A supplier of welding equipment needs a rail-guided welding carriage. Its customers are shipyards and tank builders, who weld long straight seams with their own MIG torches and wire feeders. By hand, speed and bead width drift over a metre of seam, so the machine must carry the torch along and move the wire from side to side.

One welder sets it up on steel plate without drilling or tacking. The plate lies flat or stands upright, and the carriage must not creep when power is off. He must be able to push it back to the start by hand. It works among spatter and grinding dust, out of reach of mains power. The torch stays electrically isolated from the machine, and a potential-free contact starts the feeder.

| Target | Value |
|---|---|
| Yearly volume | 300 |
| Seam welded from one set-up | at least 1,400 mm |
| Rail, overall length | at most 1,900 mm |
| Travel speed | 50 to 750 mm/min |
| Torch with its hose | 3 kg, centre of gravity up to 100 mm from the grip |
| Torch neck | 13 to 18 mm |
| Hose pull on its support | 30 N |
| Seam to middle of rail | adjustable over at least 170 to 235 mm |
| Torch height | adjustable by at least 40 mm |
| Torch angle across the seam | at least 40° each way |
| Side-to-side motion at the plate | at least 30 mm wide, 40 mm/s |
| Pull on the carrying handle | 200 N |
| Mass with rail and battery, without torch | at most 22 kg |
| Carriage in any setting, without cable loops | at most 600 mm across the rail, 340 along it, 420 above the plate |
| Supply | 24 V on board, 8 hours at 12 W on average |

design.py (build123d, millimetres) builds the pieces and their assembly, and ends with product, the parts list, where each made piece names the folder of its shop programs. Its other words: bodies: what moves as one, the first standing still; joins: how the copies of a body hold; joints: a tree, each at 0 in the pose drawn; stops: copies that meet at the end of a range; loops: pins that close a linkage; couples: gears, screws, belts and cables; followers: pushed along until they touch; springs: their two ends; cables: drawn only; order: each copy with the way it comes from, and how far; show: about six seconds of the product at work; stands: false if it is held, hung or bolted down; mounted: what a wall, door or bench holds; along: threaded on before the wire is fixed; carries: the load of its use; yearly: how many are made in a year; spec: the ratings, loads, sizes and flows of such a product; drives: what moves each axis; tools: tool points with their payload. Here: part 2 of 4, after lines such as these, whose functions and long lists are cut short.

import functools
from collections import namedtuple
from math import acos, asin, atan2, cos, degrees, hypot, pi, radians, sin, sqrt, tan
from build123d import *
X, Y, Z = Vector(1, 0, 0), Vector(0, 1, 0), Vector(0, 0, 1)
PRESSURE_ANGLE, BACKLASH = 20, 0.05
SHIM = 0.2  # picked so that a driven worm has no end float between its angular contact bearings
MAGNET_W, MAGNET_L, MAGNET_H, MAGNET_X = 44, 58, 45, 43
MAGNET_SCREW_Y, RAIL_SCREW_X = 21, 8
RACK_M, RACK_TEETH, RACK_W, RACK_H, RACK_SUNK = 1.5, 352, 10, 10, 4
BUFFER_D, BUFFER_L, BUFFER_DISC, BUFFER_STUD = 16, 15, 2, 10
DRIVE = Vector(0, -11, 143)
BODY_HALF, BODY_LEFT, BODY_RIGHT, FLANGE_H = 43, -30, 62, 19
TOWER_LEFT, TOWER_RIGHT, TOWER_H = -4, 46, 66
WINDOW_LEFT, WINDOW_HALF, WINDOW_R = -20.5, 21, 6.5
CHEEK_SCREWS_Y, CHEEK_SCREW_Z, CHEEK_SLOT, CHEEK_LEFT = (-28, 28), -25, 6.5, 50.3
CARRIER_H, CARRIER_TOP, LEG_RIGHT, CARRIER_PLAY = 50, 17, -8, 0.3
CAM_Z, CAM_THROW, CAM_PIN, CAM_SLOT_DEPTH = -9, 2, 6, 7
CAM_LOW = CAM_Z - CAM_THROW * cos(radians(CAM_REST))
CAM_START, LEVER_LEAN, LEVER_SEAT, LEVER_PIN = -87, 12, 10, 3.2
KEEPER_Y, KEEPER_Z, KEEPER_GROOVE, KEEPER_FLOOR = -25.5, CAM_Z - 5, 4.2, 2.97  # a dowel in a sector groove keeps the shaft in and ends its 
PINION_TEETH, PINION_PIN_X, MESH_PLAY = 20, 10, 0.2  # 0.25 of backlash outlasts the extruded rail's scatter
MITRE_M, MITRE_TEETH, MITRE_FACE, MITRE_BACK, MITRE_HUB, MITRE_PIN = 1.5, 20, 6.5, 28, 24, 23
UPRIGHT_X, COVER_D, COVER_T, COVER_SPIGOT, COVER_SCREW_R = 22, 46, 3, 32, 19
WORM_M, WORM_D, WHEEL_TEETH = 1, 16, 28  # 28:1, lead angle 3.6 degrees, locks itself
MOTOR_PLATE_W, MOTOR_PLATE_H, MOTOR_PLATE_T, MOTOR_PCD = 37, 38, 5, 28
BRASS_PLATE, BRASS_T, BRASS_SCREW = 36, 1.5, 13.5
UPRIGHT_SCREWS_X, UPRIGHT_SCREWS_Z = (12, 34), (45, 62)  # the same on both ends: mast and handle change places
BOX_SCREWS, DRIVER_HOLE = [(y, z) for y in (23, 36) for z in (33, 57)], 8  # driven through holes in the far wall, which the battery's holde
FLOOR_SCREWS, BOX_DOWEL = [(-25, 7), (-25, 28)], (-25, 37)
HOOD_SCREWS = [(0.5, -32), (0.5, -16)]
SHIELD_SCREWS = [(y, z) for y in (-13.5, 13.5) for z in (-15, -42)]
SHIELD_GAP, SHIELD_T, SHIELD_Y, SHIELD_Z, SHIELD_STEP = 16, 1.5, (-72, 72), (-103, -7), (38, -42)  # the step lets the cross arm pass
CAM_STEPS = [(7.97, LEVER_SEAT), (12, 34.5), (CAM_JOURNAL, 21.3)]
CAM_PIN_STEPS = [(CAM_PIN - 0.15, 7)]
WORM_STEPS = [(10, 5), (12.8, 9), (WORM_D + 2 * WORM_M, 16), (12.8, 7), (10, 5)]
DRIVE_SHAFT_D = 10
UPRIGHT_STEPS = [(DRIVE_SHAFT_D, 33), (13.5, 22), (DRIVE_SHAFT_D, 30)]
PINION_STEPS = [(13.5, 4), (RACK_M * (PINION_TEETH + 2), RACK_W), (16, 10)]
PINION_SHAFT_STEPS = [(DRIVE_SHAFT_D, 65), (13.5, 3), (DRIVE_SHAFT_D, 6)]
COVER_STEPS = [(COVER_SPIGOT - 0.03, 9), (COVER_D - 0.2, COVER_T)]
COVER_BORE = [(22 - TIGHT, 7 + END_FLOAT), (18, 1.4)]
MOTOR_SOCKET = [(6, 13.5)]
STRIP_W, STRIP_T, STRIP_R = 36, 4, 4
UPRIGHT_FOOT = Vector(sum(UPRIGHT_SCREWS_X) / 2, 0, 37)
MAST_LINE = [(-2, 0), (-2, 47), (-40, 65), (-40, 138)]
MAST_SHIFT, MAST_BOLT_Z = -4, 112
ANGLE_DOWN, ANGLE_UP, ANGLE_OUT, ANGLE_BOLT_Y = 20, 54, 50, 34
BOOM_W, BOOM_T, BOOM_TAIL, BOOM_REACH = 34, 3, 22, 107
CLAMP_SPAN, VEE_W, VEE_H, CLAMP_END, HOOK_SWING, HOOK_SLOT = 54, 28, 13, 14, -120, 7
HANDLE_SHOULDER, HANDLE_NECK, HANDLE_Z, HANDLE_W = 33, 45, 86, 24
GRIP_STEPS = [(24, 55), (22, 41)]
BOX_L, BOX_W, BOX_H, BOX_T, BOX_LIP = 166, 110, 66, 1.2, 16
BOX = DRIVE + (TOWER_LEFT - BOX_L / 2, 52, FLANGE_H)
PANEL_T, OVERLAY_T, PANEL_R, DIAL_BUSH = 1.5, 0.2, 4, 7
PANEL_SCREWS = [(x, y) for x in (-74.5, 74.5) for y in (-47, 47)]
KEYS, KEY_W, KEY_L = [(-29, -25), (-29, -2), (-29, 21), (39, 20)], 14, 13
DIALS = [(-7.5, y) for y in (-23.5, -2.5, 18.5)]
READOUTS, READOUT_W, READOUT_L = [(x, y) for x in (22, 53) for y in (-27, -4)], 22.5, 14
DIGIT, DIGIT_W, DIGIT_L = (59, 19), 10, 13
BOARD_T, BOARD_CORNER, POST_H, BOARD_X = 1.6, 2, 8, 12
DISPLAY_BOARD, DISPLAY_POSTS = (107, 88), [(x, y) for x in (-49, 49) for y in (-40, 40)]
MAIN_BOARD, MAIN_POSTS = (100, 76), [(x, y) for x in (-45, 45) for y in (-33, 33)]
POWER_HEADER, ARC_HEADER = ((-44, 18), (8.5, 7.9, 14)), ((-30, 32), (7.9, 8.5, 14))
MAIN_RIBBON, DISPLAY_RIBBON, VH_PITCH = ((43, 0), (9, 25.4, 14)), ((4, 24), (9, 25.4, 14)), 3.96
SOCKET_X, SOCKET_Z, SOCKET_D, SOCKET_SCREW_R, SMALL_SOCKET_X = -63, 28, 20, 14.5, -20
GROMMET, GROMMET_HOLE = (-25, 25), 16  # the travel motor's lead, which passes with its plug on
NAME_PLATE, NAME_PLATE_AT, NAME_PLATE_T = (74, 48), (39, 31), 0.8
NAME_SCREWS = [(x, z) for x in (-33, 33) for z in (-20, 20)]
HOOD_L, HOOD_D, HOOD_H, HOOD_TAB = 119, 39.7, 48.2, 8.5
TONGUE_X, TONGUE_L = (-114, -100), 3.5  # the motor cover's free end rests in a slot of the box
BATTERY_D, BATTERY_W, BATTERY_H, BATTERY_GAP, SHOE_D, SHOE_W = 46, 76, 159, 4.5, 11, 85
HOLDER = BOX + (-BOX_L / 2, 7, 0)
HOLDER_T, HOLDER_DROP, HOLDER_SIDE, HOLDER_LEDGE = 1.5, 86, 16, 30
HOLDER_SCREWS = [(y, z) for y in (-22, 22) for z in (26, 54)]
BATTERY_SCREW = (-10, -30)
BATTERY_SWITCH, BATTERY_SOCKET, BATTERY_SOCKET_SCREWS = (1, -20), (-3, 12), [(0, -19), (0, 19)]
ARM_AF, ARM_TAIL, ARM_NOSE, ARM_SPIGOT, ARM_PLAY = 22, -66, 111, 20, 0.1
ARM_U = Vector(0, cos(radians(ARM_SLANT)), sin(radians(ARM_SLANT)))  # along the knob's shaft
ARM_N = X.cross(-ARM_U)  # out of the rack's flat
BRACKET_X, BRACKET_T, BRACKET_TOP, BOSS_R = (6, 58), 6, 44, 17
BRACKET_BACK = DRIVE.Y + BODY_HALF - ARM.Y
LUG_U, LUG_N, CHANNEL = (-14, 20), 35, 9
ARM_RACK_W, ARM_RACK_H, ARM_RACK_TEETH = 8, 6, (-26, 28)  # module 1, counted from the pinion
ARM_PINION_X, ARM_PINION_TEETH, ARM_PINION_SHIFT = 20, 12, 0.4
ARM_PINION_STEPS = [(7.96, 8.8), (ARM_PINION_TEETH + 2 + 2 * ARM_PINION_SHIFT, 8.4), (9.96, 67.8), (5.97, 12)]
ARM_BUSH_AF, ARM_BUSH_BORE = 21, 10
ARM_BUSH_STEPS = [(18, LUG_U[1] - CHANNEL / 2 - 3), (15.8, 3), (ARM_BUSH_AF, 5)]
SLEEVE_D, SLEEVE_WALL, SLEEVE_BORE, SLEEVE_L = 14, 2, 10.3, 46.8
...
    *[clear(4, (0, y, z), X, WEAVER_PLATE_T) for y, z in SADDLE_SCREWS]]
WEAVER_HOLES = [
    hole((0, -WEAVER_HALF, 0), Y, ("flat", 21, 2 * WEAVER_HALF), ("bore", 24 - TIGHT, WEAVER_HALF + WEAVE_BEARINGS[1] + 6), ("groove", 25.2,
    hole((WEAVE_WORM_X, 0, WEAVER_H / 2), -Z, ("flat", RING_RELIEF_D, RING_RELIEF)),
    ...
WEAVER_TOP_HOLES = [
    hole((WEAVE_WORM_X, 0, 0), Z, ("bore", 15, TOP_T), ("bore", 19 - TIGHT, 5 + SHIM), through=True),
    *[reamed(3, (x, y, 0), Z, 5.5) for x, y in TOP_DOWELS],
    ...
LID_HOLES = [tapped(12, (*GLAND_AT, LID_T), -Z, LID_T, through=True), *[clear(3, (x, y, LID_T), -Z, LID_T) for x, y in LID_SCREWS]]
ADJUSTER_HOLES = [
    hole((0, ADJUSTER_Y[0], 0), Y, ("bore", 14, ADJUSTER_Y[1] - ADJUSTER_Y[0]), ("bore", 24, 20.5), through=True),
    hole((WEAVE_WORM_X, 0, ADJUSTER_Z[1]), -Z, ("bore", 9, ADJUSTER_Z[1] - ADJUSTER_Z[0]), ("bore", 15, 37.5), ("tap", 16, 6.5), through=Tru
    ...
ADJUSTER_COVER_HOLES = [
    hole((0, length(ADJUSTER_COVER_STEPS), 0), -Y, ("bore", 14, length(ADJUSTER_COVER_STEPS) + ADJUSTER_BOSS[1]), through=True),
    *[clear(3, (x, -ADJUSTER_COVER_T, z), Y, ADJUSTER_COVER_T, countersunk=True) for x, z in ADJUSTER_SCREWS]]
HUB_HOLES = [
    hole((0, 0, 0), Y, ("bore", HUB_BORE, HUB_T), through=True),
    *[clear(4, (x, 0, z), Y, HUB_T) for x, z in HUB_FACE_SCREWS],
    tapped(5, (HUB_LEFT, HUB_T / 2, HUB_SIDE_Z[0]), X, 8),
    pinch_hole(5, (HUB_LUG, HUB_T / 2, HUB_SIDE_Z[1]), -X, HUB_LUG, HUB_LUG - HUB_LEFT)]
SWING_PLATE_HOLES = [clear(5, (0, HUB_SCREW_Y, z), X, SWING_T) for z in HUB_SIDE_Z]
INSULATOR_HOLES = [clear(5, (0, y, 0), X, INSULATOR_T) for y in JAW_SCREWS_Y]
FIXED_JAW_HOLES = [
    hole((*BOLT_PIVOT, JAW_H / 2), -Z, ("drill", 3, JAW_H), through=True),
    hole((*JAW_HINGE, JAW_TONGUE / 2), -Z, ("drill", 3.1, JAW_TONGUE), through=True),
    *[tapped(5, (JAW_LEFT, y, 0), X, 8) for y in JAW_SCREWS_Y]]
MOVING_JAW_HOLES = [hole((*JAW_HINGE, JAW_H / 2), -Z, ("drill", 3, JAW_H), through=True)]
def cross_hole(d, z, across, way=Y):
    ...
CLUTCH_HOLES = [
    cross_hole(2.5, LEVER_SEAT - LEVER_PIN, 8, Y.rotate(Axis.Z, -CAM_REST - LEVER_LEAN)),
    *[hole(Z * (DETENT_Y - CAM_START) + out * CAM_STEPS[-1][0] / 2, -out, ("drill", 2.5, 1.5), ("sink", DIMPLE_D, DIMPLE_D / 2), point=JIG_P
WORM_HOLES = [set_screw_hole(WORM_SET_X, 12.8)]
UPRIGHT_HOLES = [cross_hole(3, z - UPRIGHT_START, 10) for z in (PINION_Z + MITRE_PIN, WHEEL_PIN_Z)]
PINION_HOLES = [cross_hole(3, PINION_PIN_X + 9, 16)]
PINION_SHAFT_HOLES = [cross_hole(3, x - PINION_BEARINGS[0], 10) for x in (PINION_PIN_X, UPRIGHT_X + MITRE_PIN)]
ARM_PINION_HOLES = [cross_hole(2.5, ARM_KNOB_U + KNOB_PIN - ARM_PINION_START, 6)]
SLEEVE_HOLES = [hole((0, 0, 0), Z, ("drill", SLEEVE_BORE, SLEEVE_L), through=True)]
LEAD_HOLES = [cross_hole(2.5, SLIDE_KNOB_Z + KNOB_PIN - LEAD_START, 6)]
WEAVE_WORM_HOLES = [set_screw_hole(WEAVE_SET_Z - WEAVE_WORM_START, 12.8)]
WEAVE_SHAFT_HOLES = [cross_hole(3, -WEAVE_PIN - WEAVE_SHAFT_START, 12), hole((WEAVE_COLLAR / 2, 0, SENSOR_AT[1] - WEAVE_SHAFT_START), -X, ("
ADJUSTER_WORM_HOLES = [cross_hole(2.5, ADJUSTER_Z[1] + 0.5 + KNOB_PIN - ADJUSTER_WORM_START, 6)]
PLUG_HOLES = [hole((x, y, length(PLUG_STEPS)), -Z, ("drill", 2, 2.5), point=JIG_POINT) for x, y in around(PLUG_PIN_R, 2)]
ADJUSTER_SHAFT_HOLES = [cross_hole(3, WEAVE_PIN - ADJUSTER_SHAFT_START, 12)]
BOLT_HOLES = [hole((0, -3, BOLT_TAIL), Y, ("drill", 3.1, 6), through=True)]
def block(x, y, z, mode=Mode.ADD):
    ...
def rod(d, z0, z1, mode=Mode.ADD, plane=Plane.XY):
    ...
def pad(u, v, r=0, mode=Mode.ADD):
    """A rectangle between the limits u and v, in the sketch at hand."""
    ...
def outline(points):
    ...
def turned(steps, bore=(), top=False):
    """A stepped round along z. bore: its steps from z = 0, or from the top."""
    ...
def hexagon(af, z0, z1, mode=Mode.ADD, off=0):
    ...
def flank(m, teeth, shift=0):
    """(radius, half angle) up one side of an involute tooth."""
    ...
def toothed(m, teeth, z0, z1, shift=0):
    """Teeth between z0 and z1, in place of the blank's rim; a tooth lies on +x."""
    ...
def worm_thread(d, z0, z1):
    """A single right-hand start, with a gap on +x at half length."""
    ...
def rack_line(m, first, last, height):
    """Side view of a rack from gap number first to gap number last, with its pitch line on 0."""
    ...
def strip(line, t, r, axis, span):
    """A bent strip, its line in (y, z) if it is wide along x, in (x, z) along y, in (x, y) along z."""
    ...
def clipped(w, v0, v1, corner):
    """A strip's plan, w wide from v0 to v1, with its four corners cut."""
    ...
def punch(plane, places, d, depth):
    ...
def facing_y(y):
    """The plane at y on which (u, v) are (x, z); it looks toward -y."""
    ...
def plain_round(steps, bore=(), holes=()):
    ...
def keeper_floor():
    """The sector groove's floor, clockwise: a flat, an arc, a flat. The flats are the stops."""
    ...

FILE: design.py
def make_clutch_shaft():
    end = length(CAM_STEPS)
    with BuildPart() as shaft:
        turned(CAM_STEPS + [(CAM_STEPS[-1][0], 1)])
        rod(CAM_STEPS[-1][0], end, end + 1, Mode.SUBTRACT)
        a, b, c, d = keeper_floor()
        with BuildSketch(Plane.XY.offset(KEEPER_Y - CAM_START)):
            with BuildLine():
                ThreePointArc(b, -Y * KEEPER_FLOOR, c)
                Polyline(c, d, (-7, d.Y), (-7, -7), (7, -7), (7, a.Y), a, b)
            make_face()
        extrude(amount=KEEPER_GROOVE / 2, both=True, mode=Mode.SUBTRACT)
        drill(CLUTCH_HOLES)
        with Locations((CAM_THROW, 0, end - 1)):
            add(plain_round([(CAM_PIN_STEPS[0][0], length(CAM_PIN_STEPS) + 1)]))
    return shaft.part


def coil(spring):
    with BuildPart() as tube:
        rod(spring["outer"], 0, spring["fitted_length"])
        rod(spring["outer"] - 2 * spring["wire"], 0, spring["fitted_length"], Mode.SUBTRACT)
    return tube.part


def make_ball_spring():
    return coil(BALL_SPRING)


# ================================================================ travel drive
def make_drive_housing():
    with BuildPart() as housing:
        with BuildSketch(Plane.XZ):
            pad((BODY_LEFT, BODY_RIGHT), (0, FLANGE_H))
            pad((TOWER_LEFT, TOWER_RIGHT), (0, TOWER_H))
        extrude(amount=BODY_HALF, both=True)
        with BuildSketch(Plane.XY.offset(TOWER_H)), Locations((UPRIGHT_X, 0)):
            Circle(COVER_D / 2)
        extrude(amount=-COVER_T, mode=Mode.SUBTRACT)
        drill(HOUSING_HOLES)
    return housing.part


def make_pinion_carrier():
    half = WINDOW_HALF - CARRIER_PLAY
    with BuildPart() as carrier:
        with BuildSketch() as plan:
            pad((WINDOW_LEFT + CARRIER_PLAY, CHEEK_LEFT), (-half, half))
            pad((CHEEK_LEFT, BODY_RIGHT), (-BODY_HALF, BODY_HALF))
            fillet(plan.vertices().filter_by(lambda v: abs(v.Y) < WINDOW_HALF), WINDOW_R)
            with Locations((UPRIGHT_X, 0)):
                Circle(17, mode=Mode.SUBTRACT)
        extrude(amount=-CARRIER_H)
        block((LEG_RIGHT, CHEEK_LEFT), (-BODY_HALF, BODY_HALF), (-CARRIER_H, -CARRIER_TOP), Mode.SUBTRACT)
        with BuildSketch(facing_y(-half)):
            SlotCenterPoint((-1, CAM_LOW), (0.5, CAM_LOW), CAM_PIN)
        extrude(amount=-CAM_SLOT_DEPTH, mode=Mode.SUBTRACT)
        with BuildSketch(Plane.YZ.offset(BODY_RIGHT)), Locations(*[(y, CHEEK_SCREW_Z - 2) for y in CHEEK_SCREWS_Y]):
            SlotCenterToCenter(4.5, CHEEK_SLOT, rotation=90)
        extrude(amount=CHEEK_LEFT - BODY_RIGHT - 0.2, mode=Mode.SUBTRACT)
        drill(CARRIER_HOLES)
    return carrier.part


def make_round_cover():
    return plain_round(COVER_STEPS, COVER_BORE, COVER_HOLES)


def make_motor_plate():
    with BuildPart() as plate:
        with BuildSketch():
            RectangleRounded(MOTOR_PLATE_W, MOTOR_PLATE_H, 2)
        extrude(amount=-MOTOR_PLATE_T)
        rod(18.96, 0, -TOWER_LEFT - SHIM)
        drill(MOTOR_PLATE_HOLES)
    return plate.part


def make_brass_plate():
    with BuildPart() as plate:
        with BuildSketch():
            RectangleRounded(BRASS_PLATE, BRASS_PLATE, 1.5)
            with Locations(*square(BRASS_SCREW)):
                Circle(CLEARANCE[3] / 2, mode=Mode.SUBTRACT)
        extrude(amount=BRASS_T)
    return plate.part


def worm(steps, d, holes, socket=(), top=False):
    with BuildPart() as piece:
        turned(steps, socket, top)
        worm_thread(d, length(steps, 2), length(steps, 3))
        drill(holes)
    return piece.part


def make_travel_worm():
    return worm(WORM_STEPS, WORM_D, WORM_HOLES, MOTOR_SOCKET)


def gear(steps, rim, bore, holes, m, teeth, shift=0):
    with BuildPart() as piece:
        turned(steps, [(bore, length(steps))] if bore else ())
        toothed(m, teeth, length(steps, rim), length(steps, rim + 1), shift)
        drill(holes)
    return piece.part


def make_upright_shaft():
    return plain_round(UPRIGHT_STEPS, holes=UPRIGHT_HOLES)


def make_pinion():
    return gear(PINION_STEPS, 1, DRIVE_SHAFT_D, PINION_HOLES, RACK_M, PINION_TEETH)


def make_pinion_shaft():
    return plain_round(PINION_SHAFT_STEPS, holes=PINION_SHAFT_HOLES)


def make_spatter_shield():
    with BuildPart() as shield:
        with BuildSketch() as plan:
            pad(SHIELD_Y, SHIELD_Z, 10)
            pad((SHIELD_STEP[0], SHIELD_Y[1]), (SHIELD_STEP[1], SHIELD_Z[1]), mode=Mode.SUBTRACT)
            fillet([plan.vertices().sort_by_distance(corner)[0] for corner in (SHIELD_STEP, (SHIELD_STEP[0], SHIELD_Z[1]), (SHIELD_Y[1], SHIELD_STEP[1]))], 4)
            with Locations(*SHIELD_SCREWS):
                Circle(CLEARANCE[4] / 2, mode=Mode.SUBTRACT)
        extrude(amount=SHIELD_T)
    return shield.part


# ================================================================ mast, boom and handle
UPRIGHT_HOLE_PLACES = [(x - UPRIGHT_FOOT.X, z - UPRIGHT_FOOT.Z) for x in UPRIGHT_SCREWS_X for z in UPRIGHT_SCREWS_Z]


def make_mast():
    half, top = STRIP_W / 2, MAST_LINE[-1][1]
    low, high = (Vector(0, *p) for p in MAST_LINE[1:3])
    crank, run = Plane(low, x_dir=X, z_dir=X.cross(high - low)), (high - low).length
    edge = [(0, -top), (0, 6), (MAST_SHIFT, run - 6), (MAST_SHIFT, top)]
    with BuildPart() as mast:
        strip(MAST_LINE, STRIP_T, STRIP_R, "x", (-STRIP_W, STRIP_W))
        plan = outline([*[(x + half, v) for x, v in edge], *[(x - half, v) for x, v in edge[::-1]]])
        extrude(crank * plan, top, both=True, mode=Mode.INTERSECT)
        chamfer(mast.edges().filter_by(Axis.Y).group_by(Axis.Z)[-1], 4)
        punch(facing_y(0), UPRIGHT_HOLE_PLACES, CLEARANCE[5], STRIP_T)
        punch(facing_y(0), [(MAST_SHIFT, MAST_BOLT_Z)], CLEARANCE[10], top)
    return mast.part


def make_mast_angle():
    middle = STRIP_T / 2
    with BuildPart() as angle:
        strip([(middle, -ANGLE_DOWN), (middle, ANGLE_UP - middle), (ANGLE_OUT, ANGLE_UP - middle)], STRIP_T, STRIP_R, "x", (-STRIP_W / 2, STRIP_W / 2))
        chamfer(angle.edges().filter_by(Axis.Z).group_by(Axis.Y)[-1], 4)
        punch(facing_y(STRIP_T), [(0, 0)], CLEARANCE[10], STRIP_T)
        punch(Plane.XY.offset(ANGLE_UP - STRIP_T), [(0, ANGLE_BOLT_Y)], CLEARANCE[10], STRIP_T)
    return angle.part


def vee_strip(start, first_screw, way):
    """The strip that boom and hook share: flat, a vee for the torch hose between two screws, flat again."""
    middle, z, end = first_screw + CLAMP_SPAN / 2, BOOM_T / 2, first_screw + CLAMP_SPAN + CLAMP_END
    strip([(start, z), (middle - VEE_W / 2, z), (middle, z + way * VEE_H), (middle + VEE_W / 2, z), (end, z)], BOOM_T, BOOM_T, "x", (-BOOM_W / 2, BOOM_W / 2))
    extrude(outline(clipped(BOOM_W, start, end, 6)), 2 * VEE_H, both=True, mode=Mode.INTERSECT)


def make_boom():
    with BuildPart() as boom:
        vee_strip(-BOOM_TAIL, BOOM_REACH, -1)
        punch(Plane.XY, [(0, 0)], CLEARANCE[10], BOOM_T)
        drill(BOOM_HOLES)
    return boom.part


def make_hose_hook():
    with BuildPart() as hook:
        vee_strip(-CLAMP_END, 0, 1)
        with BuildSketch():
            Circle(CLEARANCE[6] / 2)
            SlotArc(Edge.make_circle(CLAMP_SPAN, start_angle=90, end_angle=115), HOOK_SLOT)
        extrude(amount=BOOM_T, mode=Mode.SUBTRACT)
    return hook.part


def make_handle_upright():
    half = [(STRIP_W / 2, 0), (STRIP_W / 2, HANDLE_SHOULDER), (HANDLE_W / 2, HANDLE_NECK), (HANDLE_W / 2, HANDLE_Z)]
    with BuildPart() as upright:
        with BuildSketch() as plan:
            Polygon(*half, *[(-x, z) for x, z in half[::-1]], align=None)
            fillet(plan.vertices().filter_by(lambda v: v.Y < HANDLE_Z - 1), 3)
            with Locations((0, HANDLE_Z)):
                Circle(HANDLE_W / 2)
                Circle(CLEARANCE[10] / 2, mode=Mode.SUBTRACT)
            with Locations(*UPRIGHT_HOLE_PLACES):
                Circle(CLEARANCE[5] / 2, mode=Mode.SUBTRACT)
        extrude(amount=STRIP_T)
    return upright.part


def make_grip():
    return plain_round(GRIP_STEPS, holes=GRIP_HOLES)


# ================================================================ control box and battery holder
SOCKET_SCREWS = [(SOCKET_X + x, SOCKET_Z + z) for x, z in around(SOCKET_SCREW_R, 3, 90)]


def make_control_box():
    x, y, t, bend = BOX_L / 2, BOX_W / 2, BOX_T, 2 * BOX_T
    with BuildPart() as box:
        side = [(y - t / 2, t / 2), (y - t / 2, BOX_H)]
        strip([*[(-u, z) for u, z in side[::-1]], *side], t, t, "x", (bend - x, x - bend))
        end = [(x - t / 2, t / 2), (x - t / 2, BOX_H - t / 2), (x - BOX_LIP, BOX_H - t / 2)]
        strip([*[(-u, z) for u, z in end[::-1]], *end], t, t, "y", (bend - y, y - bend))
        for way in (-1, 1):  # the walls reach on into the corners, which are welded
            block((-x, x), (way * (y - t), way * y), (bend + 1, BOX_H))
            block((way * (x - t), way * x), (t + 0.2 - y, y - t - 0.2), (bend + 1, BOX_H - bend - 1))
        punch(Plane.XY, [(BOARD_X + u, v) for u, v in MAIN_POSTS], POST_HOLE, t)
        punch(Plane.XY.offset(BOX_H - t), PANEL_SCREWS, CLINCH_HOLE[4], t)
        for wall in (facing_y(y), facing_y(t - y)):
            punch(wall, [(SOCKET_X, SOCKET_Z)], SOCKET_D + 0.3, t)
            punch(wall, SOCKET_SCREWS, TAPPING_HOLE, t)
        for places, d in ((FLOOR_SCREWS, CLEARANCE[4]), ([BOX_DOWEL], 4.2)):
            punch(Plane.XY, [(u + DRIVE.X - BOX.X, v + DRIVE.Y - BOX.Y) for u, v in places], d, t)
        punch(facing_y(t - y), [GROMMET], GROMMET_HOLE, t)
        block((x + TONGUE_X[0] - 0.5, x + TONGUE_X[1] + 0.5), (-y, t - y), (HOOD_H - t - 0.3, HOOD_H + 0.3), Mode.SUBTRACT)
        punch(facing_y(y), [(SMALL_SOCKET_X, SOCKET_Z)], 12.2, t)
        punch(facing_y(y), [(NAME_PLATE_AT[0] + u, NAME_PLATE_AT[1] + v) for u, v in NAME_SCREWS], TAPPING_HOLE, t)
        for wall, d in ((x - t, CLEARANCE[4]), (-x, DRIVER_HOLE)):
            punch(Plane.YZ.offset(wall), [(u + DRIVE.Y - BOX.Y, v - FLANGE_H) for u, v in BOX_SCREWS], d, t)
        punch(Plane.YZ.offset(-x), [(u + HOLDER.Y - BOX.Y, v) for u, v in HOLDER_SCREWS], CLINCH_HOLE[4], t)
    return box.part


def make_panel():
    with BuildPart() as panel:
        add(drilled_plate((BOX_L, BOX_W), PANEL_R, PANEL_SCREWS, CLEARANCE[4], PANEL_T))
        with BuildSketch():
            with Locations(*KEYS):
                RectangleRounded(KEY_W + 1, KEY_L + 1, 3)
            with Locations(*READOUTS):
                RectangleRounded(READOUT_W + 1, READOUT_L + 1, 0.5)
            with Locations(DIGIT):
                RectangleRounded(DIGIT_W + 1, DIGIT_L + 1, 0.5)
        extrude(amount=PANEL_T, mode=Mode.SUBTRACT)
        punch(Plane.XY, DIALS, DIAL_BUSH + 0.5, PANEL_T)
        punch(Plane.XY, [(BOARD_X + u, v) for u, v in DISPLAY_POSTS], POST_HOLE, PANEL_T)
    return panel.part


def make_overlay():
    """One clear film, stuck to the panel: the keys are pressed and the readouts read through it."""
    with BuildPart() as overlay:
        add(drilled_plate((BOX_L, BOX_W), PANEL_R, PANEL_SCREWS, CLEARANCE[4], OVERLAY_T))
        punch(Plane.XY, DIALS, DIAL_BUSH, OVERLAY_T)
    return overlay.part


def drilled_plate(size, corner, places, d, t):
    with BuildPart() as plate:
        with BuildSketch():
            RectangleRounded(*size, corner)
            with Locations(*places):
                Circle(d / 2, mode=Mode.SUBTRACT)
        extrude(amount=t)
    return plate.part


def make_name_plate():
    return drilled_plate(NAME_PLATE, 2, NAME_SCREWS, 3.2, NAME_PLATE_T)


def make_main_board():
    with BuildPart() as board:
        add(drilled_plate(MAIN_BOARD, BOARD_CORNER, MAIN_POSTS, 3.2, BOARD_T))
        with BuildSketch():  # the pins of the two JST VH headers
            for place, (u, v) in ((POWER_HEADER[0], (0, VH_PITCH / 2)), (ARC_HEADER[0], (VH_PITCH / 2, 0))):
                with Locations(place), Locations((u, v), (-u, -v)):
                    Circle(0.85)
        extrude(amount=BOARD_T, mode=Mode.SUBTRACT)
    return board.part


def make_display_board():
    with BuildPart() as board:
        add(drilled_plate(DISPLAY_BOARD, BOARD_CORNER, DISPLAY_POSTS, 3.2, BOARD_T))
        with BuildSketch():  # the lugs of the EC11 encoders
            with Locations([(x - BOARD_X, y + v) for x, y in DIALS for v in (-5.6, 5.6)]):
                SlotOverall(2.8, 1.5)
        extrude(amount=BOARD_T, mode=Mode.SUBTRACT)
    return board.part


def make_motor_cover():
    t, bend = BOX_T, 2 * BOX_T
    with BuildPart() as cover:
        strip([(HOOD_D, t / 2), (t / 2, t / 2), (t / 2, HOOD_H - t / 2), (HOOD_D, HOOD_H - t / 2)], t, t, "x", (bend - HOOD_L, -0.3))
        strip([(t / 2 - HOOD_L, HOOD_D), (t / 2 - HOOD_L, t / 2), (-0.3, t / 2)], t, t, "z", (bend, HOOD_H - bend))
        block((-HOOD_L, t - HOOD_L), (bend + 1, HOOD_D), (t + 0.2, HOOD_H - t - 0.2))
        block((-HOOD_L, -0.3), (bend + 1, HOOD_D), (0, t))
        with BuildSketch(Plane.XY.offset(HOOD_H - t)) as top:
            pad((-HOOD_L, HOOD_TAB), (bend + 1, HOOD_D))
            fillet(top.vertices().group_by(Axis.X)[-1], 4)
            pad(TONGUE_X, (HOOD_D - 2, HOOD_D + TONGUE_L), 1.5)
        extrude(amount=t)
        punch(Plane.XY.offset(HOOD_H - t), [(x - TOWER_LEFT, y + BODY_HALF) for x, y in HOOD_SCREWS], CLEARANCE[3], t)
    return cover.part


def make_battery_holder():
    t, y = HOLDER_T, SHOE_W / 2 + HOLDER_T / 2
    with BuildPart() as holder:
        strip([(-HOLDER_SIDE, -y), (-t / 2, -y), (-t / 2, y), (-HOLDER_SIDE, y)], t, t, "z", (t + 2 - HOLDER_DROP, BOX_H))
        strip([(-HOLDER_LEDGE, -HOLDER_DROP - t / 2), (-t / 2, -HOLDER_DROP - t / 2), (-t / 2, 0)], t, t, "y", (3 - y, y - 3))
        fillet(holder.edges().filter_by(Axis.Y).filter_by_position(Axis.X, -HOLDER_SIDE - 0.1, 0.1 - HOLDER_SIDE), 6)
        punch(Plane.YZ.offset(-t), HOLDER_SCREWS, CLEARANCE[4], t)
        punch(facing_y(y + t), [BATTERY_SCREW], CLEARANCE[4], 2 * (y + t))
    return holder.part


# ================================================================ cross arm
def slanted(u, n):
    """(y, z) of a point u along the knob's shaft and n out of the rack's flat."""
    point = ARM_U * u + ARM_N * n
    return point.Y, point.Z


def arm_hexagon(af):
    return around(af / sqrt(3), 6, 90)


def bracket_section(af=ARM_AF + ARM_PLAY):
    with BuildSketch() as section:
        Circle(BOSS_R)
        pad((BRACKET_BACK, BRACKET_BACK + BRACKET_T), (0, BRACKET_TOP))
        add(outline([slanted(LUG_U[0], 0), slanted(LUG_U[0], LUG_N), slanted(LUG_U[1], LUG_N), slanted(LUG_U[1], 6), slanted(0, 0)]))
        with Locations((BRACKET_BACK - BOSS_R / 2, 0)):
            Rectangle(BOSS_R, 2 * BOSS_R, mode=Mode.SUBTRACT)
        fillet(section.vertices().filter_by(lambda v: v.X > BRACKET_BACK + 1), 1.5)
        add(outline(arm_hexagon(af)), mode=Mode.SUBTRACT)
    return section.sketch.face()


def make_arm_bracket():
    with BuildPart() as bracket:
        extrude(Plane.YZ.offset(BRACKET_X[0]) * bracket_section(), BRACKET_X[1] - BRACKET_X[0], dir=X)
        channel = outline([slanted(u * CHANNEL / 2, n) for u, n in ((-1, 0), (-1, LUG_N + 1), (1, LUG_N + 1), (1, 0))])
        extrude(Plane.YZ * channel, BRACKET_X[1], dir=X, mode=Mode.SUBTRACT)
        drill(BRACKET_HOLES)
    return bracket.part


def make_cross_arm():
    with BuildPart() as arm:
        extrude(Plane.YZ.offset(ARM_TAIL) * outline(around(ARM_AF / sqrt(3), 6)), ARM_NOSE - ARM_TAIL, dir=X)
        add(Plane.YZ.offset(ARM_NOSE - 1) * plain_round([(ARM_SPIGOT_STEPS[0][0], length(ARM_SPIGOT_STEPS) + 1)]))
        drill(ARM_HOLES + ARM_END_HOLES)
    return arm.part


def make_arm_rack():
    with BuildPart() as rack:
        extrude(Plane.XZ * outline([(x + ARM_PINION_X, z) for x, z in rack_line(1, *ARM_RACK_TEETH, ARM_RACK_H)]), ARM_RACK_W / 2, both=True)
        drill(ARM_RACK_HOLES)
    return rack.part


def make_arm_pinion():
    return gear(ARM_PINION_STEPS, 1, 0, ARM_PINION_HOLES, 1, ARM_PINION_TEETH, ARM_PINION_SHIFT)


def make_pinion_bush():
    with BuildPart() as bush:
        turned(ARM_BUSH_STEPS[:2] + [(18, 1)])
        hexagon(ARM_BUSH_AF, length(ARM_BUSH_STEPS, 2), length(ARM_BUSH_STEPS))
        drill([reamed(ARM_BUSH_BORE, (0, 0, 0), Z, length(ARM_BUSH_STEPS), through=True)])
    return bush.part

def make_knob_sleeve():
    with BuildPart() as sleeve:
        rod(SLEEVE_D, 0, SLEEVE_L)
        drill(SLEEVE_HOLES)
    return sleeve.part


def make_arm_clamp():
    with BuildPart() as clamp:
        with BuildSketch(Plane.YZ) as face:
            pad((-CLAMP_HALF, CLAMP_STEP[0]), (-CLAMP_HALF, CLAMP_HALF))
            pad((0, CLAMP_BACK), (-CLAMP_HALF, CLAMP_STEP[1]))
            for z, r in ((-CLAMP_HALF, 4), (CLAMP_HALF, CLAMP_R)):
                fillet(face.vertices().sort_by_distance((-CLAMP_HALF, z))[0], r)
        extrude(amount=CLAMP_T)
        drill(ARM_CLAMP_HOLES)
        block((0, CLAMP_T), (0, CLAMP_BACK), (-SLIT / 2, SLIT / 2), Mode.SUBTRACT)
    return clamp.part


# ================================================================ height slide
def slide_section():
    with BuildSketch() as section:
        pad((SLIDE_BACK, SLIDE_FRONT), (-SLIDE_HALF, SLIDE_HALF), 2)
        with Locations((SLIDE_BACK + SLIDE_WEB + 15, 0)):
            RectangleRounded(30, 2 * (SLIDE_HALF - SLIDE_WALL), 0.5, mode=Mode.SUBTRACT)
        with Locations((SLIDE_BACK, 0)), GridLocations(0, 6, 1, 7):
            Circle(1, mode=Mode.SUBTRACT)
        with Locations(((SLIDE_BACK + SLIDE_FRONT) / 2, 0)), GridLocations(5, 2 * SLIDE_HALF, 3, 2):
            Circle(1, mode=Mode.SUBTRACT)
    return section.sketch.face()


def make_slide_body():
    with BuildPart() as body:
        extrude(slide_section(), SLIDE_L / 2, both=True)
        drill(SLIDE_HOLES)
    return body.part


def make_slide_cap():
    with BuildPart() as cap:
        with BuildSketch():
            pad((SLIDE_BACK, SLIDE_FRONT), (-SLIDE_HALF, SLIDE_HALF), 2)
        extrude(amount=CAP_T)
        drill(CAP_HOLES)
    return cap.part


def make_saddle():
    half = SLIDE_HALF - SLIDE_WALL - SLIDE_PLAY
    with BuildPart() as saddle:
        with BuildSketch(Plane.YZ.offset(SADDLE_FACE)):
            RectangleRounded(SADDLE_W, SADDLE_H, 3)
        extrude(amount=SLIDE_FRONT + SLIDE_PLAY - SADDLE_FACE)
        block((SLIDE_BACK + SLIDE_WEB + SLIDE_PLAY, SADDLE_FACE), (-half, half), (-SADDLE_L / 2, SADDLE_L / 2))
        drill(SADDLE_HOLES)
    return saddle.part


def make_lead_screw():
    return plain_round(LEAD_STEPS, holes=LEAD_HOLES)


def make_lead_nut():
    return plain_round(LEAD_NUT_STEPS, [(LEAD_STEPS[1][0], length(LEAD_NUT_STEPS))])


# ================================================================ weaver
def make_weaver_plate():
    with BuildPart() as plate:
        with BuildSketch(Plane.YZ):
            RectangleRounded(SADDLE_W, SADDLE_H, 3)
        extrude(amount=WEAVER_PLATE_T)
        drill(WEAVER_PLATE_HOLES)
    return plate.part


def make_weaver_housing():
    with BuildPart() as housing:
        with BuildSketch(Plane.XZ) as face:
            pad((WEAVER_LEFT, WEAVER_RIGHT), (-WEAVER_H / 2, WEAVER_H / 2))
            fillet(face.vertices().group_by(Axis.Y)[0].sort_by(Axis.X)[-1], 14)
        extrude(amount=WEAVER_HALF, both=True)
        drill(WEAVER_HOLES)
    return housing.part


def make_weaver_top():
    with BuildPart() as top:
        with BuildSketch():
            pad((TOP_LEFT, WEAVER_RIGHT), (-WEAVER_HALF, WEAVER_HALF), 3)
        extrude(amount=TOP_T)
        with BuildSketch(Plane.XY.offset(TOP_T)):
            pad((TERMINAL_LEFT, WEAVER_RIGHT), (-WEAVER_HALF, TERMINAL_BACK), 3)
            with Locations(((TERMINAL_LEFT + WEAVER_RIGHT) / 2, (TERMINAL_BACK - WEAVER_HALF) / 2)):
                RectangleRounded(18, 26, 4.5, mode=Mode.SUBTRACT)
        extrude(amount=TERMINAL_H)
        drill(WEAVER_TOP_HOLES)
    return top.part


def make_terminal_lid():
    with BuildPart() as lid:
        with BuildSketch():
            pad((TERMINAL_LEFT, WEAVER_RIGHT), (-WEAVER_HALF, TERMINAL_BACK), 3)
            with Locations(LEAD_HOLE):
                Circle(3, mode=Mode.SUBTRACT)
        extrude(amount=LID_T)
        drill(LID_HOLES)
    return lid.part


def make_weave_worm():
    return worm(WEAVE_WORM_STEPS, WEAVE_WORM_D, WEAVE_WORM_HOLES, MOTOR_SOCKET, top=True)


def make_weave_shaft():
    start, end = length(WEAVE_SHAFT_STEPS, 1), length(WEAVE_SHAFT_STEPS, 3)
    with BuildPart() as shaft:
        turned(WEAVE_SHAFT_STEPS)
        block((-WEAVE_COLLAR, COLLAR_FLAT), (-WEAVE_COLLAR, WEAVE_COLLAR), (start, end), Mode.SUBTRACT)  # it clears the worm
        for d, seat in BIAS_POCKETS:
            rod(d, 0, WEAVE_COLLAR, Mode.SUBTRACT, Plane((seat.X, -seat.Z, seat.Y - WEAVE_SHAFT_START), z_dir=-X))
        drill(WEAVE_SHAFT_HOLES)
    return shaft.part


def make_bias_spring():
    return coil(BIAS_SPRING)


# ================================================================ torch angle adjuster and torch clamp
def make_adjuster_housing():
    with BuildPart() as housing:
        with BuildSketch(facing_y(ADJUSTER_Y[1])):
            pad(ADJUSTER_X, ADJUSTER_Z, 1)
        extrude(amount=ADJUSTER_Y[1] - ADJUSTER_Y[0])
        drill(ADJUSTER_HOLES)
    return housing.part


def make_adjuster_cover():
    backward = Plane((0, 0, 0), z_dir=Y)
    with BuildPart() as cover:
        with BuildSketch(Plane.XZ):
            pad(ADJUSTER_X, ADJUSTER_Z, 1)
        extrude(amount=ADJUSTER_COVER_T)
        rod(ADJUSTER_BOSS[0], -ADJUSTER_BOSS[1], 0, plane=backward)
        for k, (d, _) in enumerate(ADJUSTER_COVER_STEPS):
            rod(d, 0, length(ADJUSTER_COVER_STEPS, k + 1), plane=backward)
        drill(ADJUSTER_COVER_HOLES)
    return cover.part


def make_adjuster_worm():
    return worm(ADJUSTER_WORM_STEPS, WEAVE_WORM_D, ADJUSTER_WORM_HOLES)


def make_worm_plug():
    return plain_round(PLUG_STEPS, [(PLUG_BORE, length(PLUG_STEPS))], PLUG_HOLES)


def make_adjuster_shaft():
    return plain_round(ADJUSTER_SHAFT_STEPS, holes=ADJUSTER_SHAFT_HOLES)


def make_split_hub():
    with BuildPart() as hub:
        with BuildSketch(facing_y(HUB_T)) as face:
            Circle(HUB_R)
            pad((HUB_LEFT, 0), (HUB_BOTTOM, HUB_R))
            pad((0, HUB_LUG), (HUB_BOTTOM, 0))
            fillet(face.vertices().sort_by_distance((HUB_LUG, -HUB_R / 2))[0], 4.5)
        extrude(amount=HUB_T)
        with BuildSketch(Plane.XZ):
            pad(HUB_POCKET_X, HUB_POCKET_Z, 2.2)
        extrude(amount=-HUB_POCKET_DEPTH, mode=Mode.SUBTRACT)
        drill(HUB_HOLES)
        block((-SLIT / 2, SLIT / 2), (0, HUB_T), (HUB_BOTTOM, 0), Mode.SUBTRACT)
    return hub.part


def make_hub_bush():
    with BuildPart() as bush:
        turned(HUB_BUSH_STEPS, [(WEAVE_SHAFT_D, HUB_T)])
        block((0, HUB_BORE), (-SLIT / 2, SLIT / 2), (0, HUB_T), Mode.SUBTRACT)
    return bush.part


def make_swing_plate():
    back, front = HUB_SCREW_Y + HUB_T / 2, HUB_SCREW_Y - HUB_T / 2
    with BuildPart() as plate:
        with BuildSketch(Plane.YZ) as face:
            Polygon((JAW_FRONT, -JAW_H / 2), (0, -JAW_H / 2), (front, HUB_BOTTOM), (back, HUB_BOTTOM), (back, HUB_R), (front, HUB_R), (0, JAW_H / 2), (JAW_FRONT, JAW_H / 2), align=None)
            fillet(face.vertices(), 3)
            with Locations(*[(y, 0) for y in JAW_SCREWS_Y]):
                Circle(4.1, mode=Mode.SUBTRACT)
        extrude(amount=SWING_T)
        drill(SWING_PLATE_HOLES)
    return plate.part


def make_insulator():
    with BuildPart() as insulator:
        with BuildSketch(Plane.YZ):
            pad((JAW_FRONT - 1, JAW_BACK), (-JAW_H / 2 - 1, JAW_H / 2 + 1), 1)
        extrude(amount=INSULATOR_T)
        drill(INSULATOR_HOLES)
    return insulator.part


def make_insulating_sleeve():
    return plain_round(SLEEVE_WASHER_STEPS, [(SLEEVE_WASHER_BORE, length(SLEEVE_WASHER_STEPS))])


def throat():
    for turn in THROAT_TURNS:
        Rectangle(THROAT_AF, THROAT_AF, rotation=turn, mode=Mode.SUBTRACT)


def make_fixed_jaw():
    x, y = JAW_HINGE
    with BuildPart() as jaw:
        with BuildSketch():
            pad((JAW_LEFT, 0), (JAW_FRONT, JAW_BACK))
            throat()
        extrude(amount=JAW_H / 2, both=True)
        with BuildSketch():
            SlotCenterPoint((0, y), (x, y), 2 * (JAW_BACK - y))
        extrude(amount=JAW_TONGUE / 2, both=True)
        block((JAW_LEFT, 0), (JAW_FRONT, BOLT_PIVOT[1] + 5), (-BOLT_SLOT / 2, BOLT_SLOT / 2), Mode.SUBTRACT)
        drill(FIXED_JAW_HOLES)
    return jaw.part


def on_seat(up, out):
    """A point that far above the washer's seat, and that far from the bolt toward the jaw's tip."""
    return Vector(*BOLT_PIVOT) + BOLT_WAY * (BOLT_SEAT + up) + BOLT_WAY.cross(Z) * out


def make_moving_jaw():
    x, y = JAW_HINGE
    cup = [on_seat(CUP_R * (1 - cos(radians(turn))), CUP_START + CUP_R * sin(radians(turn))) for turn in (0, CUP_TURN / 2, CUP_TURN)]
    tip = cup[2] + (-1.2, -1)
    lean = atan2(JAW_WIDE - x, y) - asin(JAW_EAR_R / hypot(JAW_WIDE - x, y))  # the back leaves the ear on its tangent, and is widest behind the star's point
    ear_end = (x + JAW_EAR_R * cos(lean), y + JAW_EAR_R * sin(lean))
    with BuildPart() as jaw:
        with BuildSketch():
            with BuildLine():
                Polyline(cup[2], tip, (4.5, tip.Y), (0, JAW_FRONT), (0, y - 8), (x - JAW_EAR_R, y))
                ThreePointArc((x - JAW_EAR_R, y), (x, y + JAW_EAR_R), ear_end)
                Polyline(ear_end, (JAW_WIDE, 0), on_seat(0, -7), cup[0])
                ThreePointArc(*cup)
            make_face()
            with Locations((-JAW_BITE, 0)):
                throat()
            with Locations(HEEL_AT):
                Circle(HEEL_R, mode=Mode.SUBTRACT)
        extrude(amount=JAW_H / 2, both=True)
        block((0, JAW_WIDE), (FORK_END, y + JAW_EAR_R), (-JAW_TONGUE / 2 - 0.1, JAW_TONGUE / 2 + 0.1), Mode.SUBTRACT)
        block((0, JAW_WIDE), (2 * JAW_FRONT, NOTCH_END), (-BOLT_SLOT / 2, BOLT_SLOT / 2), Mode.SUBTRACT)
        drill(MOVING_JAW_HOLES)
    return jaw.part


def make_swing_bolt():
    return plain_round(BOLT_STEPS, holes=BOLT_HOLES)


def make_jaw_spring():
    return coil(JAW_SPRING)


# ================================================================ standard parts
CAP_HEAD = {3: (5.5, 2.5), 4: (7, 3), 5: (8.5, 4), 6: (10, 5), 8: (13, 6), 10: (16, 8)}  # ISO 4762: head, key
PAN_HEAD = {2.9: (5.5, 2.4), 3: (5.6, 2.4), 4: (8, 3.1)}  # ISO 7045, ISO 7049
BEARINGS = {"706": (6, 17, 6), "71800": (10, 19, 5), "6800": (10, 19, 5), "6900": (10, 22, 6), "6901": (12, 24, 6)}


def lathe(points, mode=Mode.ADD):
    revolve(Plane.XZ * outline(points), Axis.Z, mode=mode)


def shank(m, long):
    return [(m / 2, 0), (m / 2, 0.12 * m - long), (0.38 * m, -long), (0, -long)]


@functools.cache
def cap_screw(m, long):
    head, key = CAP_HEAD[m]
    with BuildPart() as screw:
        lathe([(0, m), (head / 2 - m / 10, m), (head / 2, 0.9 * m), (head / 2, 0), *shank(m, long)])
        hexagon(key, 0.45 * m, m, Mode.SUBTRACT)
    return screw.part


@functools.cache
def sunk_screw(m, long):
    with BuildPart() as screw:
        lathe([(0, 0), (1.12 * m, 0), (m / 2, -0.62 * m), *shank(m, long)[1:]])
        hexagon(m / 2 + 0.5, -0.44 * m, 0, Mode.SUBTRACT)
    return screw.part


@functools.cache
def pan_screw(m, long):
    head, high = PAN_HEAD[m]
    with BuildPart() as screw:
        lathe([(0, high), (0.3 * head, high), (0.43 * head, 0.8 * high), (head / 2, 0.45 * high), (head / 2, 0), *shank(m, long)])
        for x, y in ((0.27 * head, 0.4), (0.4, 0.27 * head)):
            block((-x, x), (-y, y), (0.4 * high, high), Mode.SUBTRACT)
    return screw.part


@functools.cache
def button_screw(long):
    with BuildPart() as screw:
        lathe([(0, 2.2), (1.6, 2.2), (2.8, 1.5), (3.8, 0.33), (3.8, 0), *shank(4, long)])
        hexagon(2.5, 0.9, 2.2, Mode.SUBTRACT)
    return screw.part


@functools.cache
def set_screw(m, long):
    with BuildPart() as screw:
        lathe([(0, 0), *shank(m, long)])
        hexagon(m / 2, -0.39 * m, 0, Mode.SUBTRACT)
    return screw.part


@functools.cache
def wing_screw():
    with BuildPart() as screw:
        lathe([(0, 8), (4.5, 8), (6, 0), *shank(6, 20)])
        wing = [(3, 2), (7, 2.5), (15, 12), (14.5, 15), (11, 15.5), (3, 7)]
        for way in (-1, 1):
            extrude(Plane.XZ * outline([(way * x, z) for x, z in wing]), 1.2, both=True)
    return screw.part


@functools.cache
def nut(m, af, high, crown=0, domed=False):
    with BuildPart() as piece:
        hexagon(af, 0, high)
        lathe([(0, 0), (af / 2, 0), (0.6 * af, 0.08 * af), (0.6 * af, high - 0.08 * af), (af / 2, high), (0, high)], Mode.INTERSECT)
        if crown:
            rod(af - 0.8, high, high + crown)
        if domed:
            with Locations((0, 0, high + crown)):
                Sphere(af / 2 - 0.4, arc_size1=0, align=(Align.CENTER, Align.CENTER, Align.MIN))
        rod(m, 0, high + crown, Mode.SUBTRACT)
    return piece.part


@functools.cache
def ring(bore, outside, high, flange=None):
    with BuildPart() as piece:
        rod(outside, 0, high)
        if flange:
            rod(flange[0], 0, flange[1])
        rod(bore, 0, high, Mode.SUBTRACT)
    return piece.part


@functools.cache
def dowel(d, long):
    with BuildPart() as pin:
        lathe([(0, 0), (0.4 * d, 0), (d / 2, d / 10), (d / 2, long - d / 10), (0.4 * d, long), (0, long)])
    return pin.part


@functools.cache
def spring_pin(d, long):
    """ISO 8752, as it sits in its hole."""
    r = d / 2 + 0.02
    with BuildPart() as pin:
        lathe([(0.3 * d, 0), (0.42 * d, 0), (r, d / 6), (r, long - d / 6), (0.42 * d, long), (0.3 * d, long)])
        block((0, d), (-0.1, 0.1), (0, long), Mode.SUBTRACT)
    return pin.part


def inner_ring(name):
    bore, outside, wide = BEARINGS[name]
    return ring(bore, bore + 0.32 * (outside - bore), wide)


def outer_ring(name):
    bore, outside, wide = BEARINGS[name]
    return ring(bore + 0.32 * (outside - bore) + 0.4, outside, wide)


@functools.cache
def circlip(bore, groove):
    """DIN 472, as it sits in its groove."""
    with BuildPart() as clip:
        add(ring(bore - 2.6, groove, clip_width(groove)))
        block((0, bore), (-1.5, 1.5), (0, 2), Mode.SUBTRACT)
    return clip.part


def clinch_nut(m, d, high):
    with BuildPart() as piece:
        lathe([(m / 2, -0.9), (CLINCH_HOLE[m] / 2, -0.9), (CLINCH_HOLE[m] / 2, 0), (d / 2, 0), (d / 2, high), (m / 2, high)])
    return piece.part


def shield_standoff():
    with BuildPart() as post:
        hexagon(7, 0, SHIELD_GAP)
        rod(4, -6, 0)
        rod(4, SHIELD_GAP - 8, SHIELD_GAP, Mode.SUBTRACT)
    return post.part


def cable_gland():
    with BuildPart() as gland:
        lathe([(0, -8), (6, -8), (6, 5.5), (8.4, 5.5), (8.4, 16), (7.9, 17.2), (6, 22), (0, 22)])
        hexagon(15, 0, 3.5)
        rod(7, -8, 22, Mode.SUBTRACT)
    return gland.part


# ================================================================ bought units
def magnet_block():
    with BuildPart() as magnet:
        block((-MAGNET_W / 2, MAGNET_W / 2), (-MAGNET_L / 2, MAGNET_L / 2 - 3), (0, MAGNET_H))
        chamfer(magnet.edges().filter_by(Axis.Y), 1)
        top = Plane.XY.offset(MAGNET_H - 8)
        punch(top, [(0, -MAGNET_SCREW_Y), (0, MAGNET_SCREW_Y)], 4, 8)
        punch(top, [(-14, -19), (14, -19)], 3.3, 8)
    return magnet.part


def magnet_rim():
    with BuildPart() as rim:
        with BuildSketch():
            RectangleRounded(MAGNET_W, MAGNET_H, 1.5)
        extrude(amount=3)
        block((-19.5, 19.5), (-20, 20), (2, 3), Mode.SUBTRACT)
    return rim.part


def magnet_dial():
    with BuildPart() as dial:
        block((-19.5, 19.5), (-20, 20), (0, 0.5))
        for x, y in square(16.5):
            with Locations((x, y, 0.5)):
                Cylinder(1.8, 1, align=(Align.CENTER, Align.CENTER, Align.MIN))
    return dial.part


def magnet_knob():
    with BuildPart() as knob:
        rod(25, 0, 3)
        with BuildSketch(Plane.XY.offset(3)):
            SlotCenterPoint((2, 0), (13, 0), 7)
        extrude(amount=9, taper=4)
    return knob.part


def stop_buffer():
    with BuildPart() as cushion:
        rod(BUFFER_D, BUFFER_DISC, BUFFER_L)
        fillet(cushion.edges().sort_by(Axis.Z)[-1], 0.5)
    return cushion.part


def buffer_stud():
    with BuildPart() as stud:
        lathe([(0, BUFFER_DISC), (BUFFER_D / 2, BUFFER_DISC), (BUFFER_D / 2, 0), *shank(5, BUFFER_STUD)])
    return stud.part


def mitre_gear():
    """Apex at the origin, a tooth on +x."""
    r, along, out = MITRE_M * MITRE_TEETH / 2, (X + Z).normalized(), (X - Z).normalized()
    cone = r * sqrt(2)
    toe, (root, side) = 1 - MITRE_FACE / cone, flank(MITRE_M, MITRE_TEETH * sqrt(2))
    side = [(root - 0.6, side[0][1]), *side[::2], side[-1]]
    heel = [along * cone + out * (s * cos(h) - cone) + Y * (way * s * sin(h)) for way in (-1, 1) for s, h in side[::-way]]
    tooth = Solid.make_loft([Wire.make_polygon([p * k for p in heel]) for k in (0.999, toe + 0.001)], ruled=True)
    foot = along * cone + out * (root - cone)
    with BuildPart() as mitre:
        lathe([(5, foot.Z * toe + 0.6), (foot.X * toe - 0.6, foot.Z * toe + 0.6), (foot.X * toe, foot.Z * toe), (foot.X, foot.Z), (MITRE_HUB / 2, 2 * r - MITRE_HUB / 2), (MITRE_HUB / 2, MITRE_BACK), (5, MITRE_BACK)])
        add([tooth.rotate(Axis.Z, 360 * k / MITRE_TEETH) for k in range(MITRE_TEETH)])
        drill([cross_hole(3, MITRE_PIN, MITRE_HUB)])
    return mitre.part


def wheel_gap(teeth, d, z):
    """The section, z off the middle, of the gap that a worm of diameter d rolls into its wheel at +x."""
    pitch_r, centre = WORM_M * teeth / 2, (WORM_M * teeth + d) / 2
    root = centre - sqrt((d / 2 + 1.25 * WORM_M) ** 2 - z ** 2)

    def swept(r, turn, way):
        depth = centre - r * cos(turn)
        half = pi * WORM_M / 4 - (hypot(depth, z) - d / 2) * tan(radians(PRESSURE_ANGLE))
        return way * turn + (half + way * (WORM_M / 2 * atan2(z, depth) - r * sin(turn))) / pitch_r

    def edge_of_gap(r, way):
        angle = way * max(swept(r, acos(root / r) * k / 40, way) for k in range(-40, 41))
        return Vector(r * cos(angle), r * sin(angle), z)

    shares = [0.1, 0.3, 0.5, 0.7, 0.85, 1]
    sides = [Edge.make_spline([edge_of_gap(root + 2.7 * WORM_M * s ** 2, way) for s in shares], parameters=shares) for way in (-1, 1)]
    return Wire([sides[0], Edge.make_line(sides[0] @ 1, sides[1] @ 1), sides[1], Edge.make_line(sides[1] @ 0, sides[0] @ 0)])


def worm_wheel(steps, rim, bore, holes, teeth, d):
    """Throated, so that it wraps its worm and bears on it along a line; a tooth lies on +x at half width."""
    middle, half = length(steps, rim) + steps[rim][1] / 2, steps[rim][1] / 2 + 0.1
    gap = Pos(0, 0, middle) * Solid.make_loft([wheel_gap(teeth, d, half * k / 2) for k in range(-2, 3)])
    with BuildPart() as wheel:
        turned(steps, [(bore, length(steps))])
        with Locations((0, 0, middle)):
            Torus((WORM_M * teeth + d) / 2, d / 2 - WORM_M, mode=Mode.SUBTRACT)
        for first in (0, 1):
            add([gap.rotate(Axis.Z, 360 * (k + 0.5) / teeth) for k in range(first, teeth, 2)], mode=Mode.SUBTRACT)
        drill(holes)
    return wheel.part


def thumb_screw():
    """DIN 464, with a brass tip."""
    with BuildPart() as screw:
        lathe([(0, 11.5), (9.5, 11.5), (10, 11), (10, 8), (9.5, 7.5), (5, 7.5), (5, 0), (2.5, 0), (2.5, 1 - ANGLE_LOCK_STUD), (1.5, 1 - ANGLE_LOCK_STUD), (1.5, -ANGLE_LOCK_STUD), (0, -ANGLE_LOCK_STUD)])
        punch(Plane.XY.offset(7.5), around(10.2, 24), 1.2, 4)
    return screw.part


def gearmotor(steps, boss, first_screw):
    """Face on z = 0, the body below it."""
    with BuildPart() as motor:
        add(Plane((0, 0, 0), z_dir=-Z) * plain_round(steps))
        rod(boss, 0, 2)
        rod(6.1, -4, 2, Mode.SUBTRACT)
        punch(Plane.XY.offset(-6.5), around(MOTOR_PCD / 2, 4, first_screw), 3, 6.5)
    return motor.part


def motor_shaft(long):
    with BuildPart() as shaft:
        rod(5.98, -4, long)
        block((-3, 3), (2.5, 3), (4, long), Mode.SUBTRACT)
    return shaft.part


def motor_cap():
    with BuildPart() as cap:
        lathe([(15, 0), (16.5, 0), (16.5, 31), (15.5, 33.5), (12, 35), (3, 36), (2.5, 37.5), (0, 37.5), (0, 30), (15, 30)])
    return cap.part


def star_knob(d, high, bore, depth):
    with BuildPart() as knob:
        with BuildSketch(Plane.XY.offset(KNOB_NECK)) as star:
            Circle(d / 2)
            with PolarLocations(d / 2 + 3.4, 7):
                Circle(0.17 * d, mode=Mode.SUBTRACT)
            fillet(star.vertices(), 2.2)
        extrude(amount=high - KNOB_NECK)
        fillet(knob.edges().group_by(Axis.Z)[-1], 1.5)
        rod(KNOB_HUB + (d > KNOB_D) * 6, 0, KNOB_NECK)
        rod(bore, 0, depth, Mode.SUBTRACT)
        if depth < high:
            drill([cross_hole(2.5, KNOB_PIN, KNOB_HUB)])
    return knob.part


def clamp_lever(reach, stud):
    """An adjustable lever: its face on z = 0, its arm toward +x. With a stud M6, or bored 8 for a cross pin."""
    rise = 0.3 * reach
    with BuildPart() as lever:
        lathe([(0, 0), (6, 0), (6, 6.5), (7, 6.5), (7, 19), (5, 24), (3.5, 24), (3.5, 27), (0, 27)])
        hexagon(3, 25, 27, Mode.SUBTRACT)
        for x, z, wide, high in [(3, 18, 10, 10), (reach / 2, 18 + rise / 2, 8.5, 7), (reach, 18 + rise, 7.5, 6)]:
            with BuildSketch(Plane.YZ.offset(x)), Locations((0, z)):
                RectangleRounded(wide, high, 2)
        loft()
        if stud:
            rod(6, -stud, 0)
        else:
            rod(8, 0, LEVER_SEAT + 1, Mode.SUBTRACT)
            drill([cross_hole(2.5, LEVER_PIN, 12)])
    return lever.part


def round_socket():
    """Wall on z = 0; the cap's ring lies under the flange."""
    with BuildPart() as socket:
        lathe([(0, -12), (9.5, -12), (SOCKET_D / 2, -2), (SOCKET_D / 2, 1), (18, 1), (18, 3), (SOCKET_D / 2, 3), (SOCKET_D / 2, 15), (8, 15), (8, 6), (0, 6)])
        punch(Plane.XY, around(SOCKET_SCREW_R, 3, 90), 3.2, 3)
    return socket.part


def round_plug():
    with BuildPart() as plug:
        lathe([(0, 6), (7.9, 6), (7.9, 15), (SOCKET_D / 2, 15), (SOCKET_D / 2, 6), (12, 6), (12, 11), (11.3, 11.5), (11.3, 14), (12, 14.5), (12, 19), (9.5, 20), (9.5, 34), (7.5, 37), (7.5, 44), (4.1, 44), (4.1, 24), (0, 24)])
        block((-10.5, 10.5), (4.5, 8), (38, 43.5))
        punch(Plane.XY.offset(6), around(12.2, 30), 1.1, 14)  # the nut's knurl
    return plug.part


def plug_boot():
    with BuildPart() as boot:
        lathe([(4.1, 0), (5.8, 0), (5.2, 26), (4.1, 26)])
    return boot.part


def socket_cap(way):
    """Ring, tether and cup in one; the cup hangs to the side of the plug."""
    with BuildPart() as cap:
        rod(36, 0, 1)
        rod(SOCKET_D, 0, 1, Mode.SUBTRACT)
        punch(Plane.XY, around(SOCKET_SCREW_R, 3, 90), 3.2, 1)
        strip([(way * 16, 0.5), (way * 28, 0.5), (way * 28, 48)], 1, 5, "y", (-3, 3))
        cup = Plane((way * 28.5, 0, 26), z_dir=-way * X)
        rod(27, 0, 6, plane=cup)
        rod(SOCKET_D, 1.5, 6, Mode.SUBTRACT, cup)
    return cap.part


def small_socket():
    with BuildPart() as socket:
        lathe([(0, -11), (6, -11), (6, 0), (7.5, 0), (7.5, 2), (6, 2), (6, 9), (4.8, 9), (4.8, 3), (0, 3)])
    return socket.part


def small_cap():
    with BuildPart() as cap:
        rod(15, 3, 12)
        rod(11.6, 3, 9, Mode.SUBTRACT)
        tether = Wire([Edge.make_spline([Vector(3, 0, 11.5), Vector(0, 0, 30), Vector(-11, 0, 39), Vector(-22, 0, 30), Vector(-20, 0, 9), Vector(-7, 0, 5.5)])])
        add(Solid.sweep(Face(Wire.make_circle(1.5, Plane(tether @ 0, z_dir=tether % 0))), tether))
    return cap.part


def readout(wide, long, digits):
    with BuildPart() as display:
        block((-wide / 2, wide / 2), (-long / 2, long / 2), (0, POST_H - 0.1))
        with BuildSketch(Plane.XY.offset(POST_H - 0.3)), GridLocations(7.4, 0, digits, 1):
            with GridLocations(0, 4.2, 1, 3):
                Rectangle(3.2, 0.8)
            with GridLocations(4.4, 4.2, 2, 2):
                Rectangle(0.8, 3.2)
        extrude(amount=0.2, mode=Mode.SUBTRACT)
    return display.part


def key_switch():
    with BuildPart() as key:
        block((-6, 6), (-6, 6), (0, 4))
        with BuildSketch(Plane.XY.offset(4)):
            RectangleRounded(KEY_W, KEY_L, 3)
        extrude(amount=3.4)
        rod(5, 4, POST_H)  # the film presses on this pip
    return key.part


def dial_encoder():
    with BuildPart() as encoder:
        block((-6, 6), (-6, 6), (0, 6.4))
        rod(DIAL_BUSH, 6.4, 11.5)
        rod(6.05, 3, 11.5, Mode.SUBTRACT)
    return encoder.part


def dial_knob():
    with BuildPart() as knob:
        lathe([(4, 0), (7.5, 0), (7.5, 13), (7, 13.5), (7.5, 14), (7.5, 16.3), (6.8, 17), (0, 17), (0, 10), (3, 10), (3, 2), (4, 2)])
        punch(Plane.XY.offset(2), around(7.9, 14), 1.6, 10.5)
    return knob.part


def brick(size):
    with BuildPart() as piece:
        Box(*size, align=(Align.CENTER, Align.CENTER, Align.MIN))
    return piece.part


def grommet(bore, d, wall, lip):
    r, rim = d / 2, d / 2 + lip
    with BuildPart() as piece:
        lathe([(bore / 2, -lip), (rim, -lip), (rim, 0), (r, 0), (r, wall), (rim, wall), (rim, wall + lip), (bore / 2, wall + lip)])
    return piece.part


BATTERY_INSERT = (BATTERY_SCREW[0] + BATTERY_GAP + BATTERY_D / 2, BATTERY_SCREW[1] + HOLDER_DROP)


def battery_case():
    with BuildPart() as case:
        with BuildSketch():
            RectangleRounded(BATTERY_D, BATTERY_W, 2)
            pad((BATTERY_D / 2 - SHOE_D, BATTERY_D / 2), (-SHOE_W / 2, SHOE_W / 2), 2.5)
        extrude(amount=BATTERY_H)
        block((-21.5, 21.5), (-36.5, 36.5), (1.5, BATTERY_H - 1.5), Mode.SUBTRACT)
        for way in (-1, 1):
            rod(4, 0, 5.2, Mode.SUBTRACT, Plane((BATTERY_INSERT[0], way * SHOE_W / 2, BATTERY_INSERT[1]), z_dir=-way * Y))
        with BuildSketch(Plane.XY.offset(BATTERY_H)):
            with Locations(BATTERY_SWITCH):
                Rectangle(19, 12.7)
            with Locations(BATTERY_SOCKET):
                Rectangle(16, 22)
        extrude(amount=-1.5, mode=Mode.SUBTRACT)
        punch(Plane((*BATTERY_SOCKET, BATTERY_H - 1.5)), BATTERY_SOCKET_SCREWS, TAPPING_HOLE, 1.5)
    return case.part
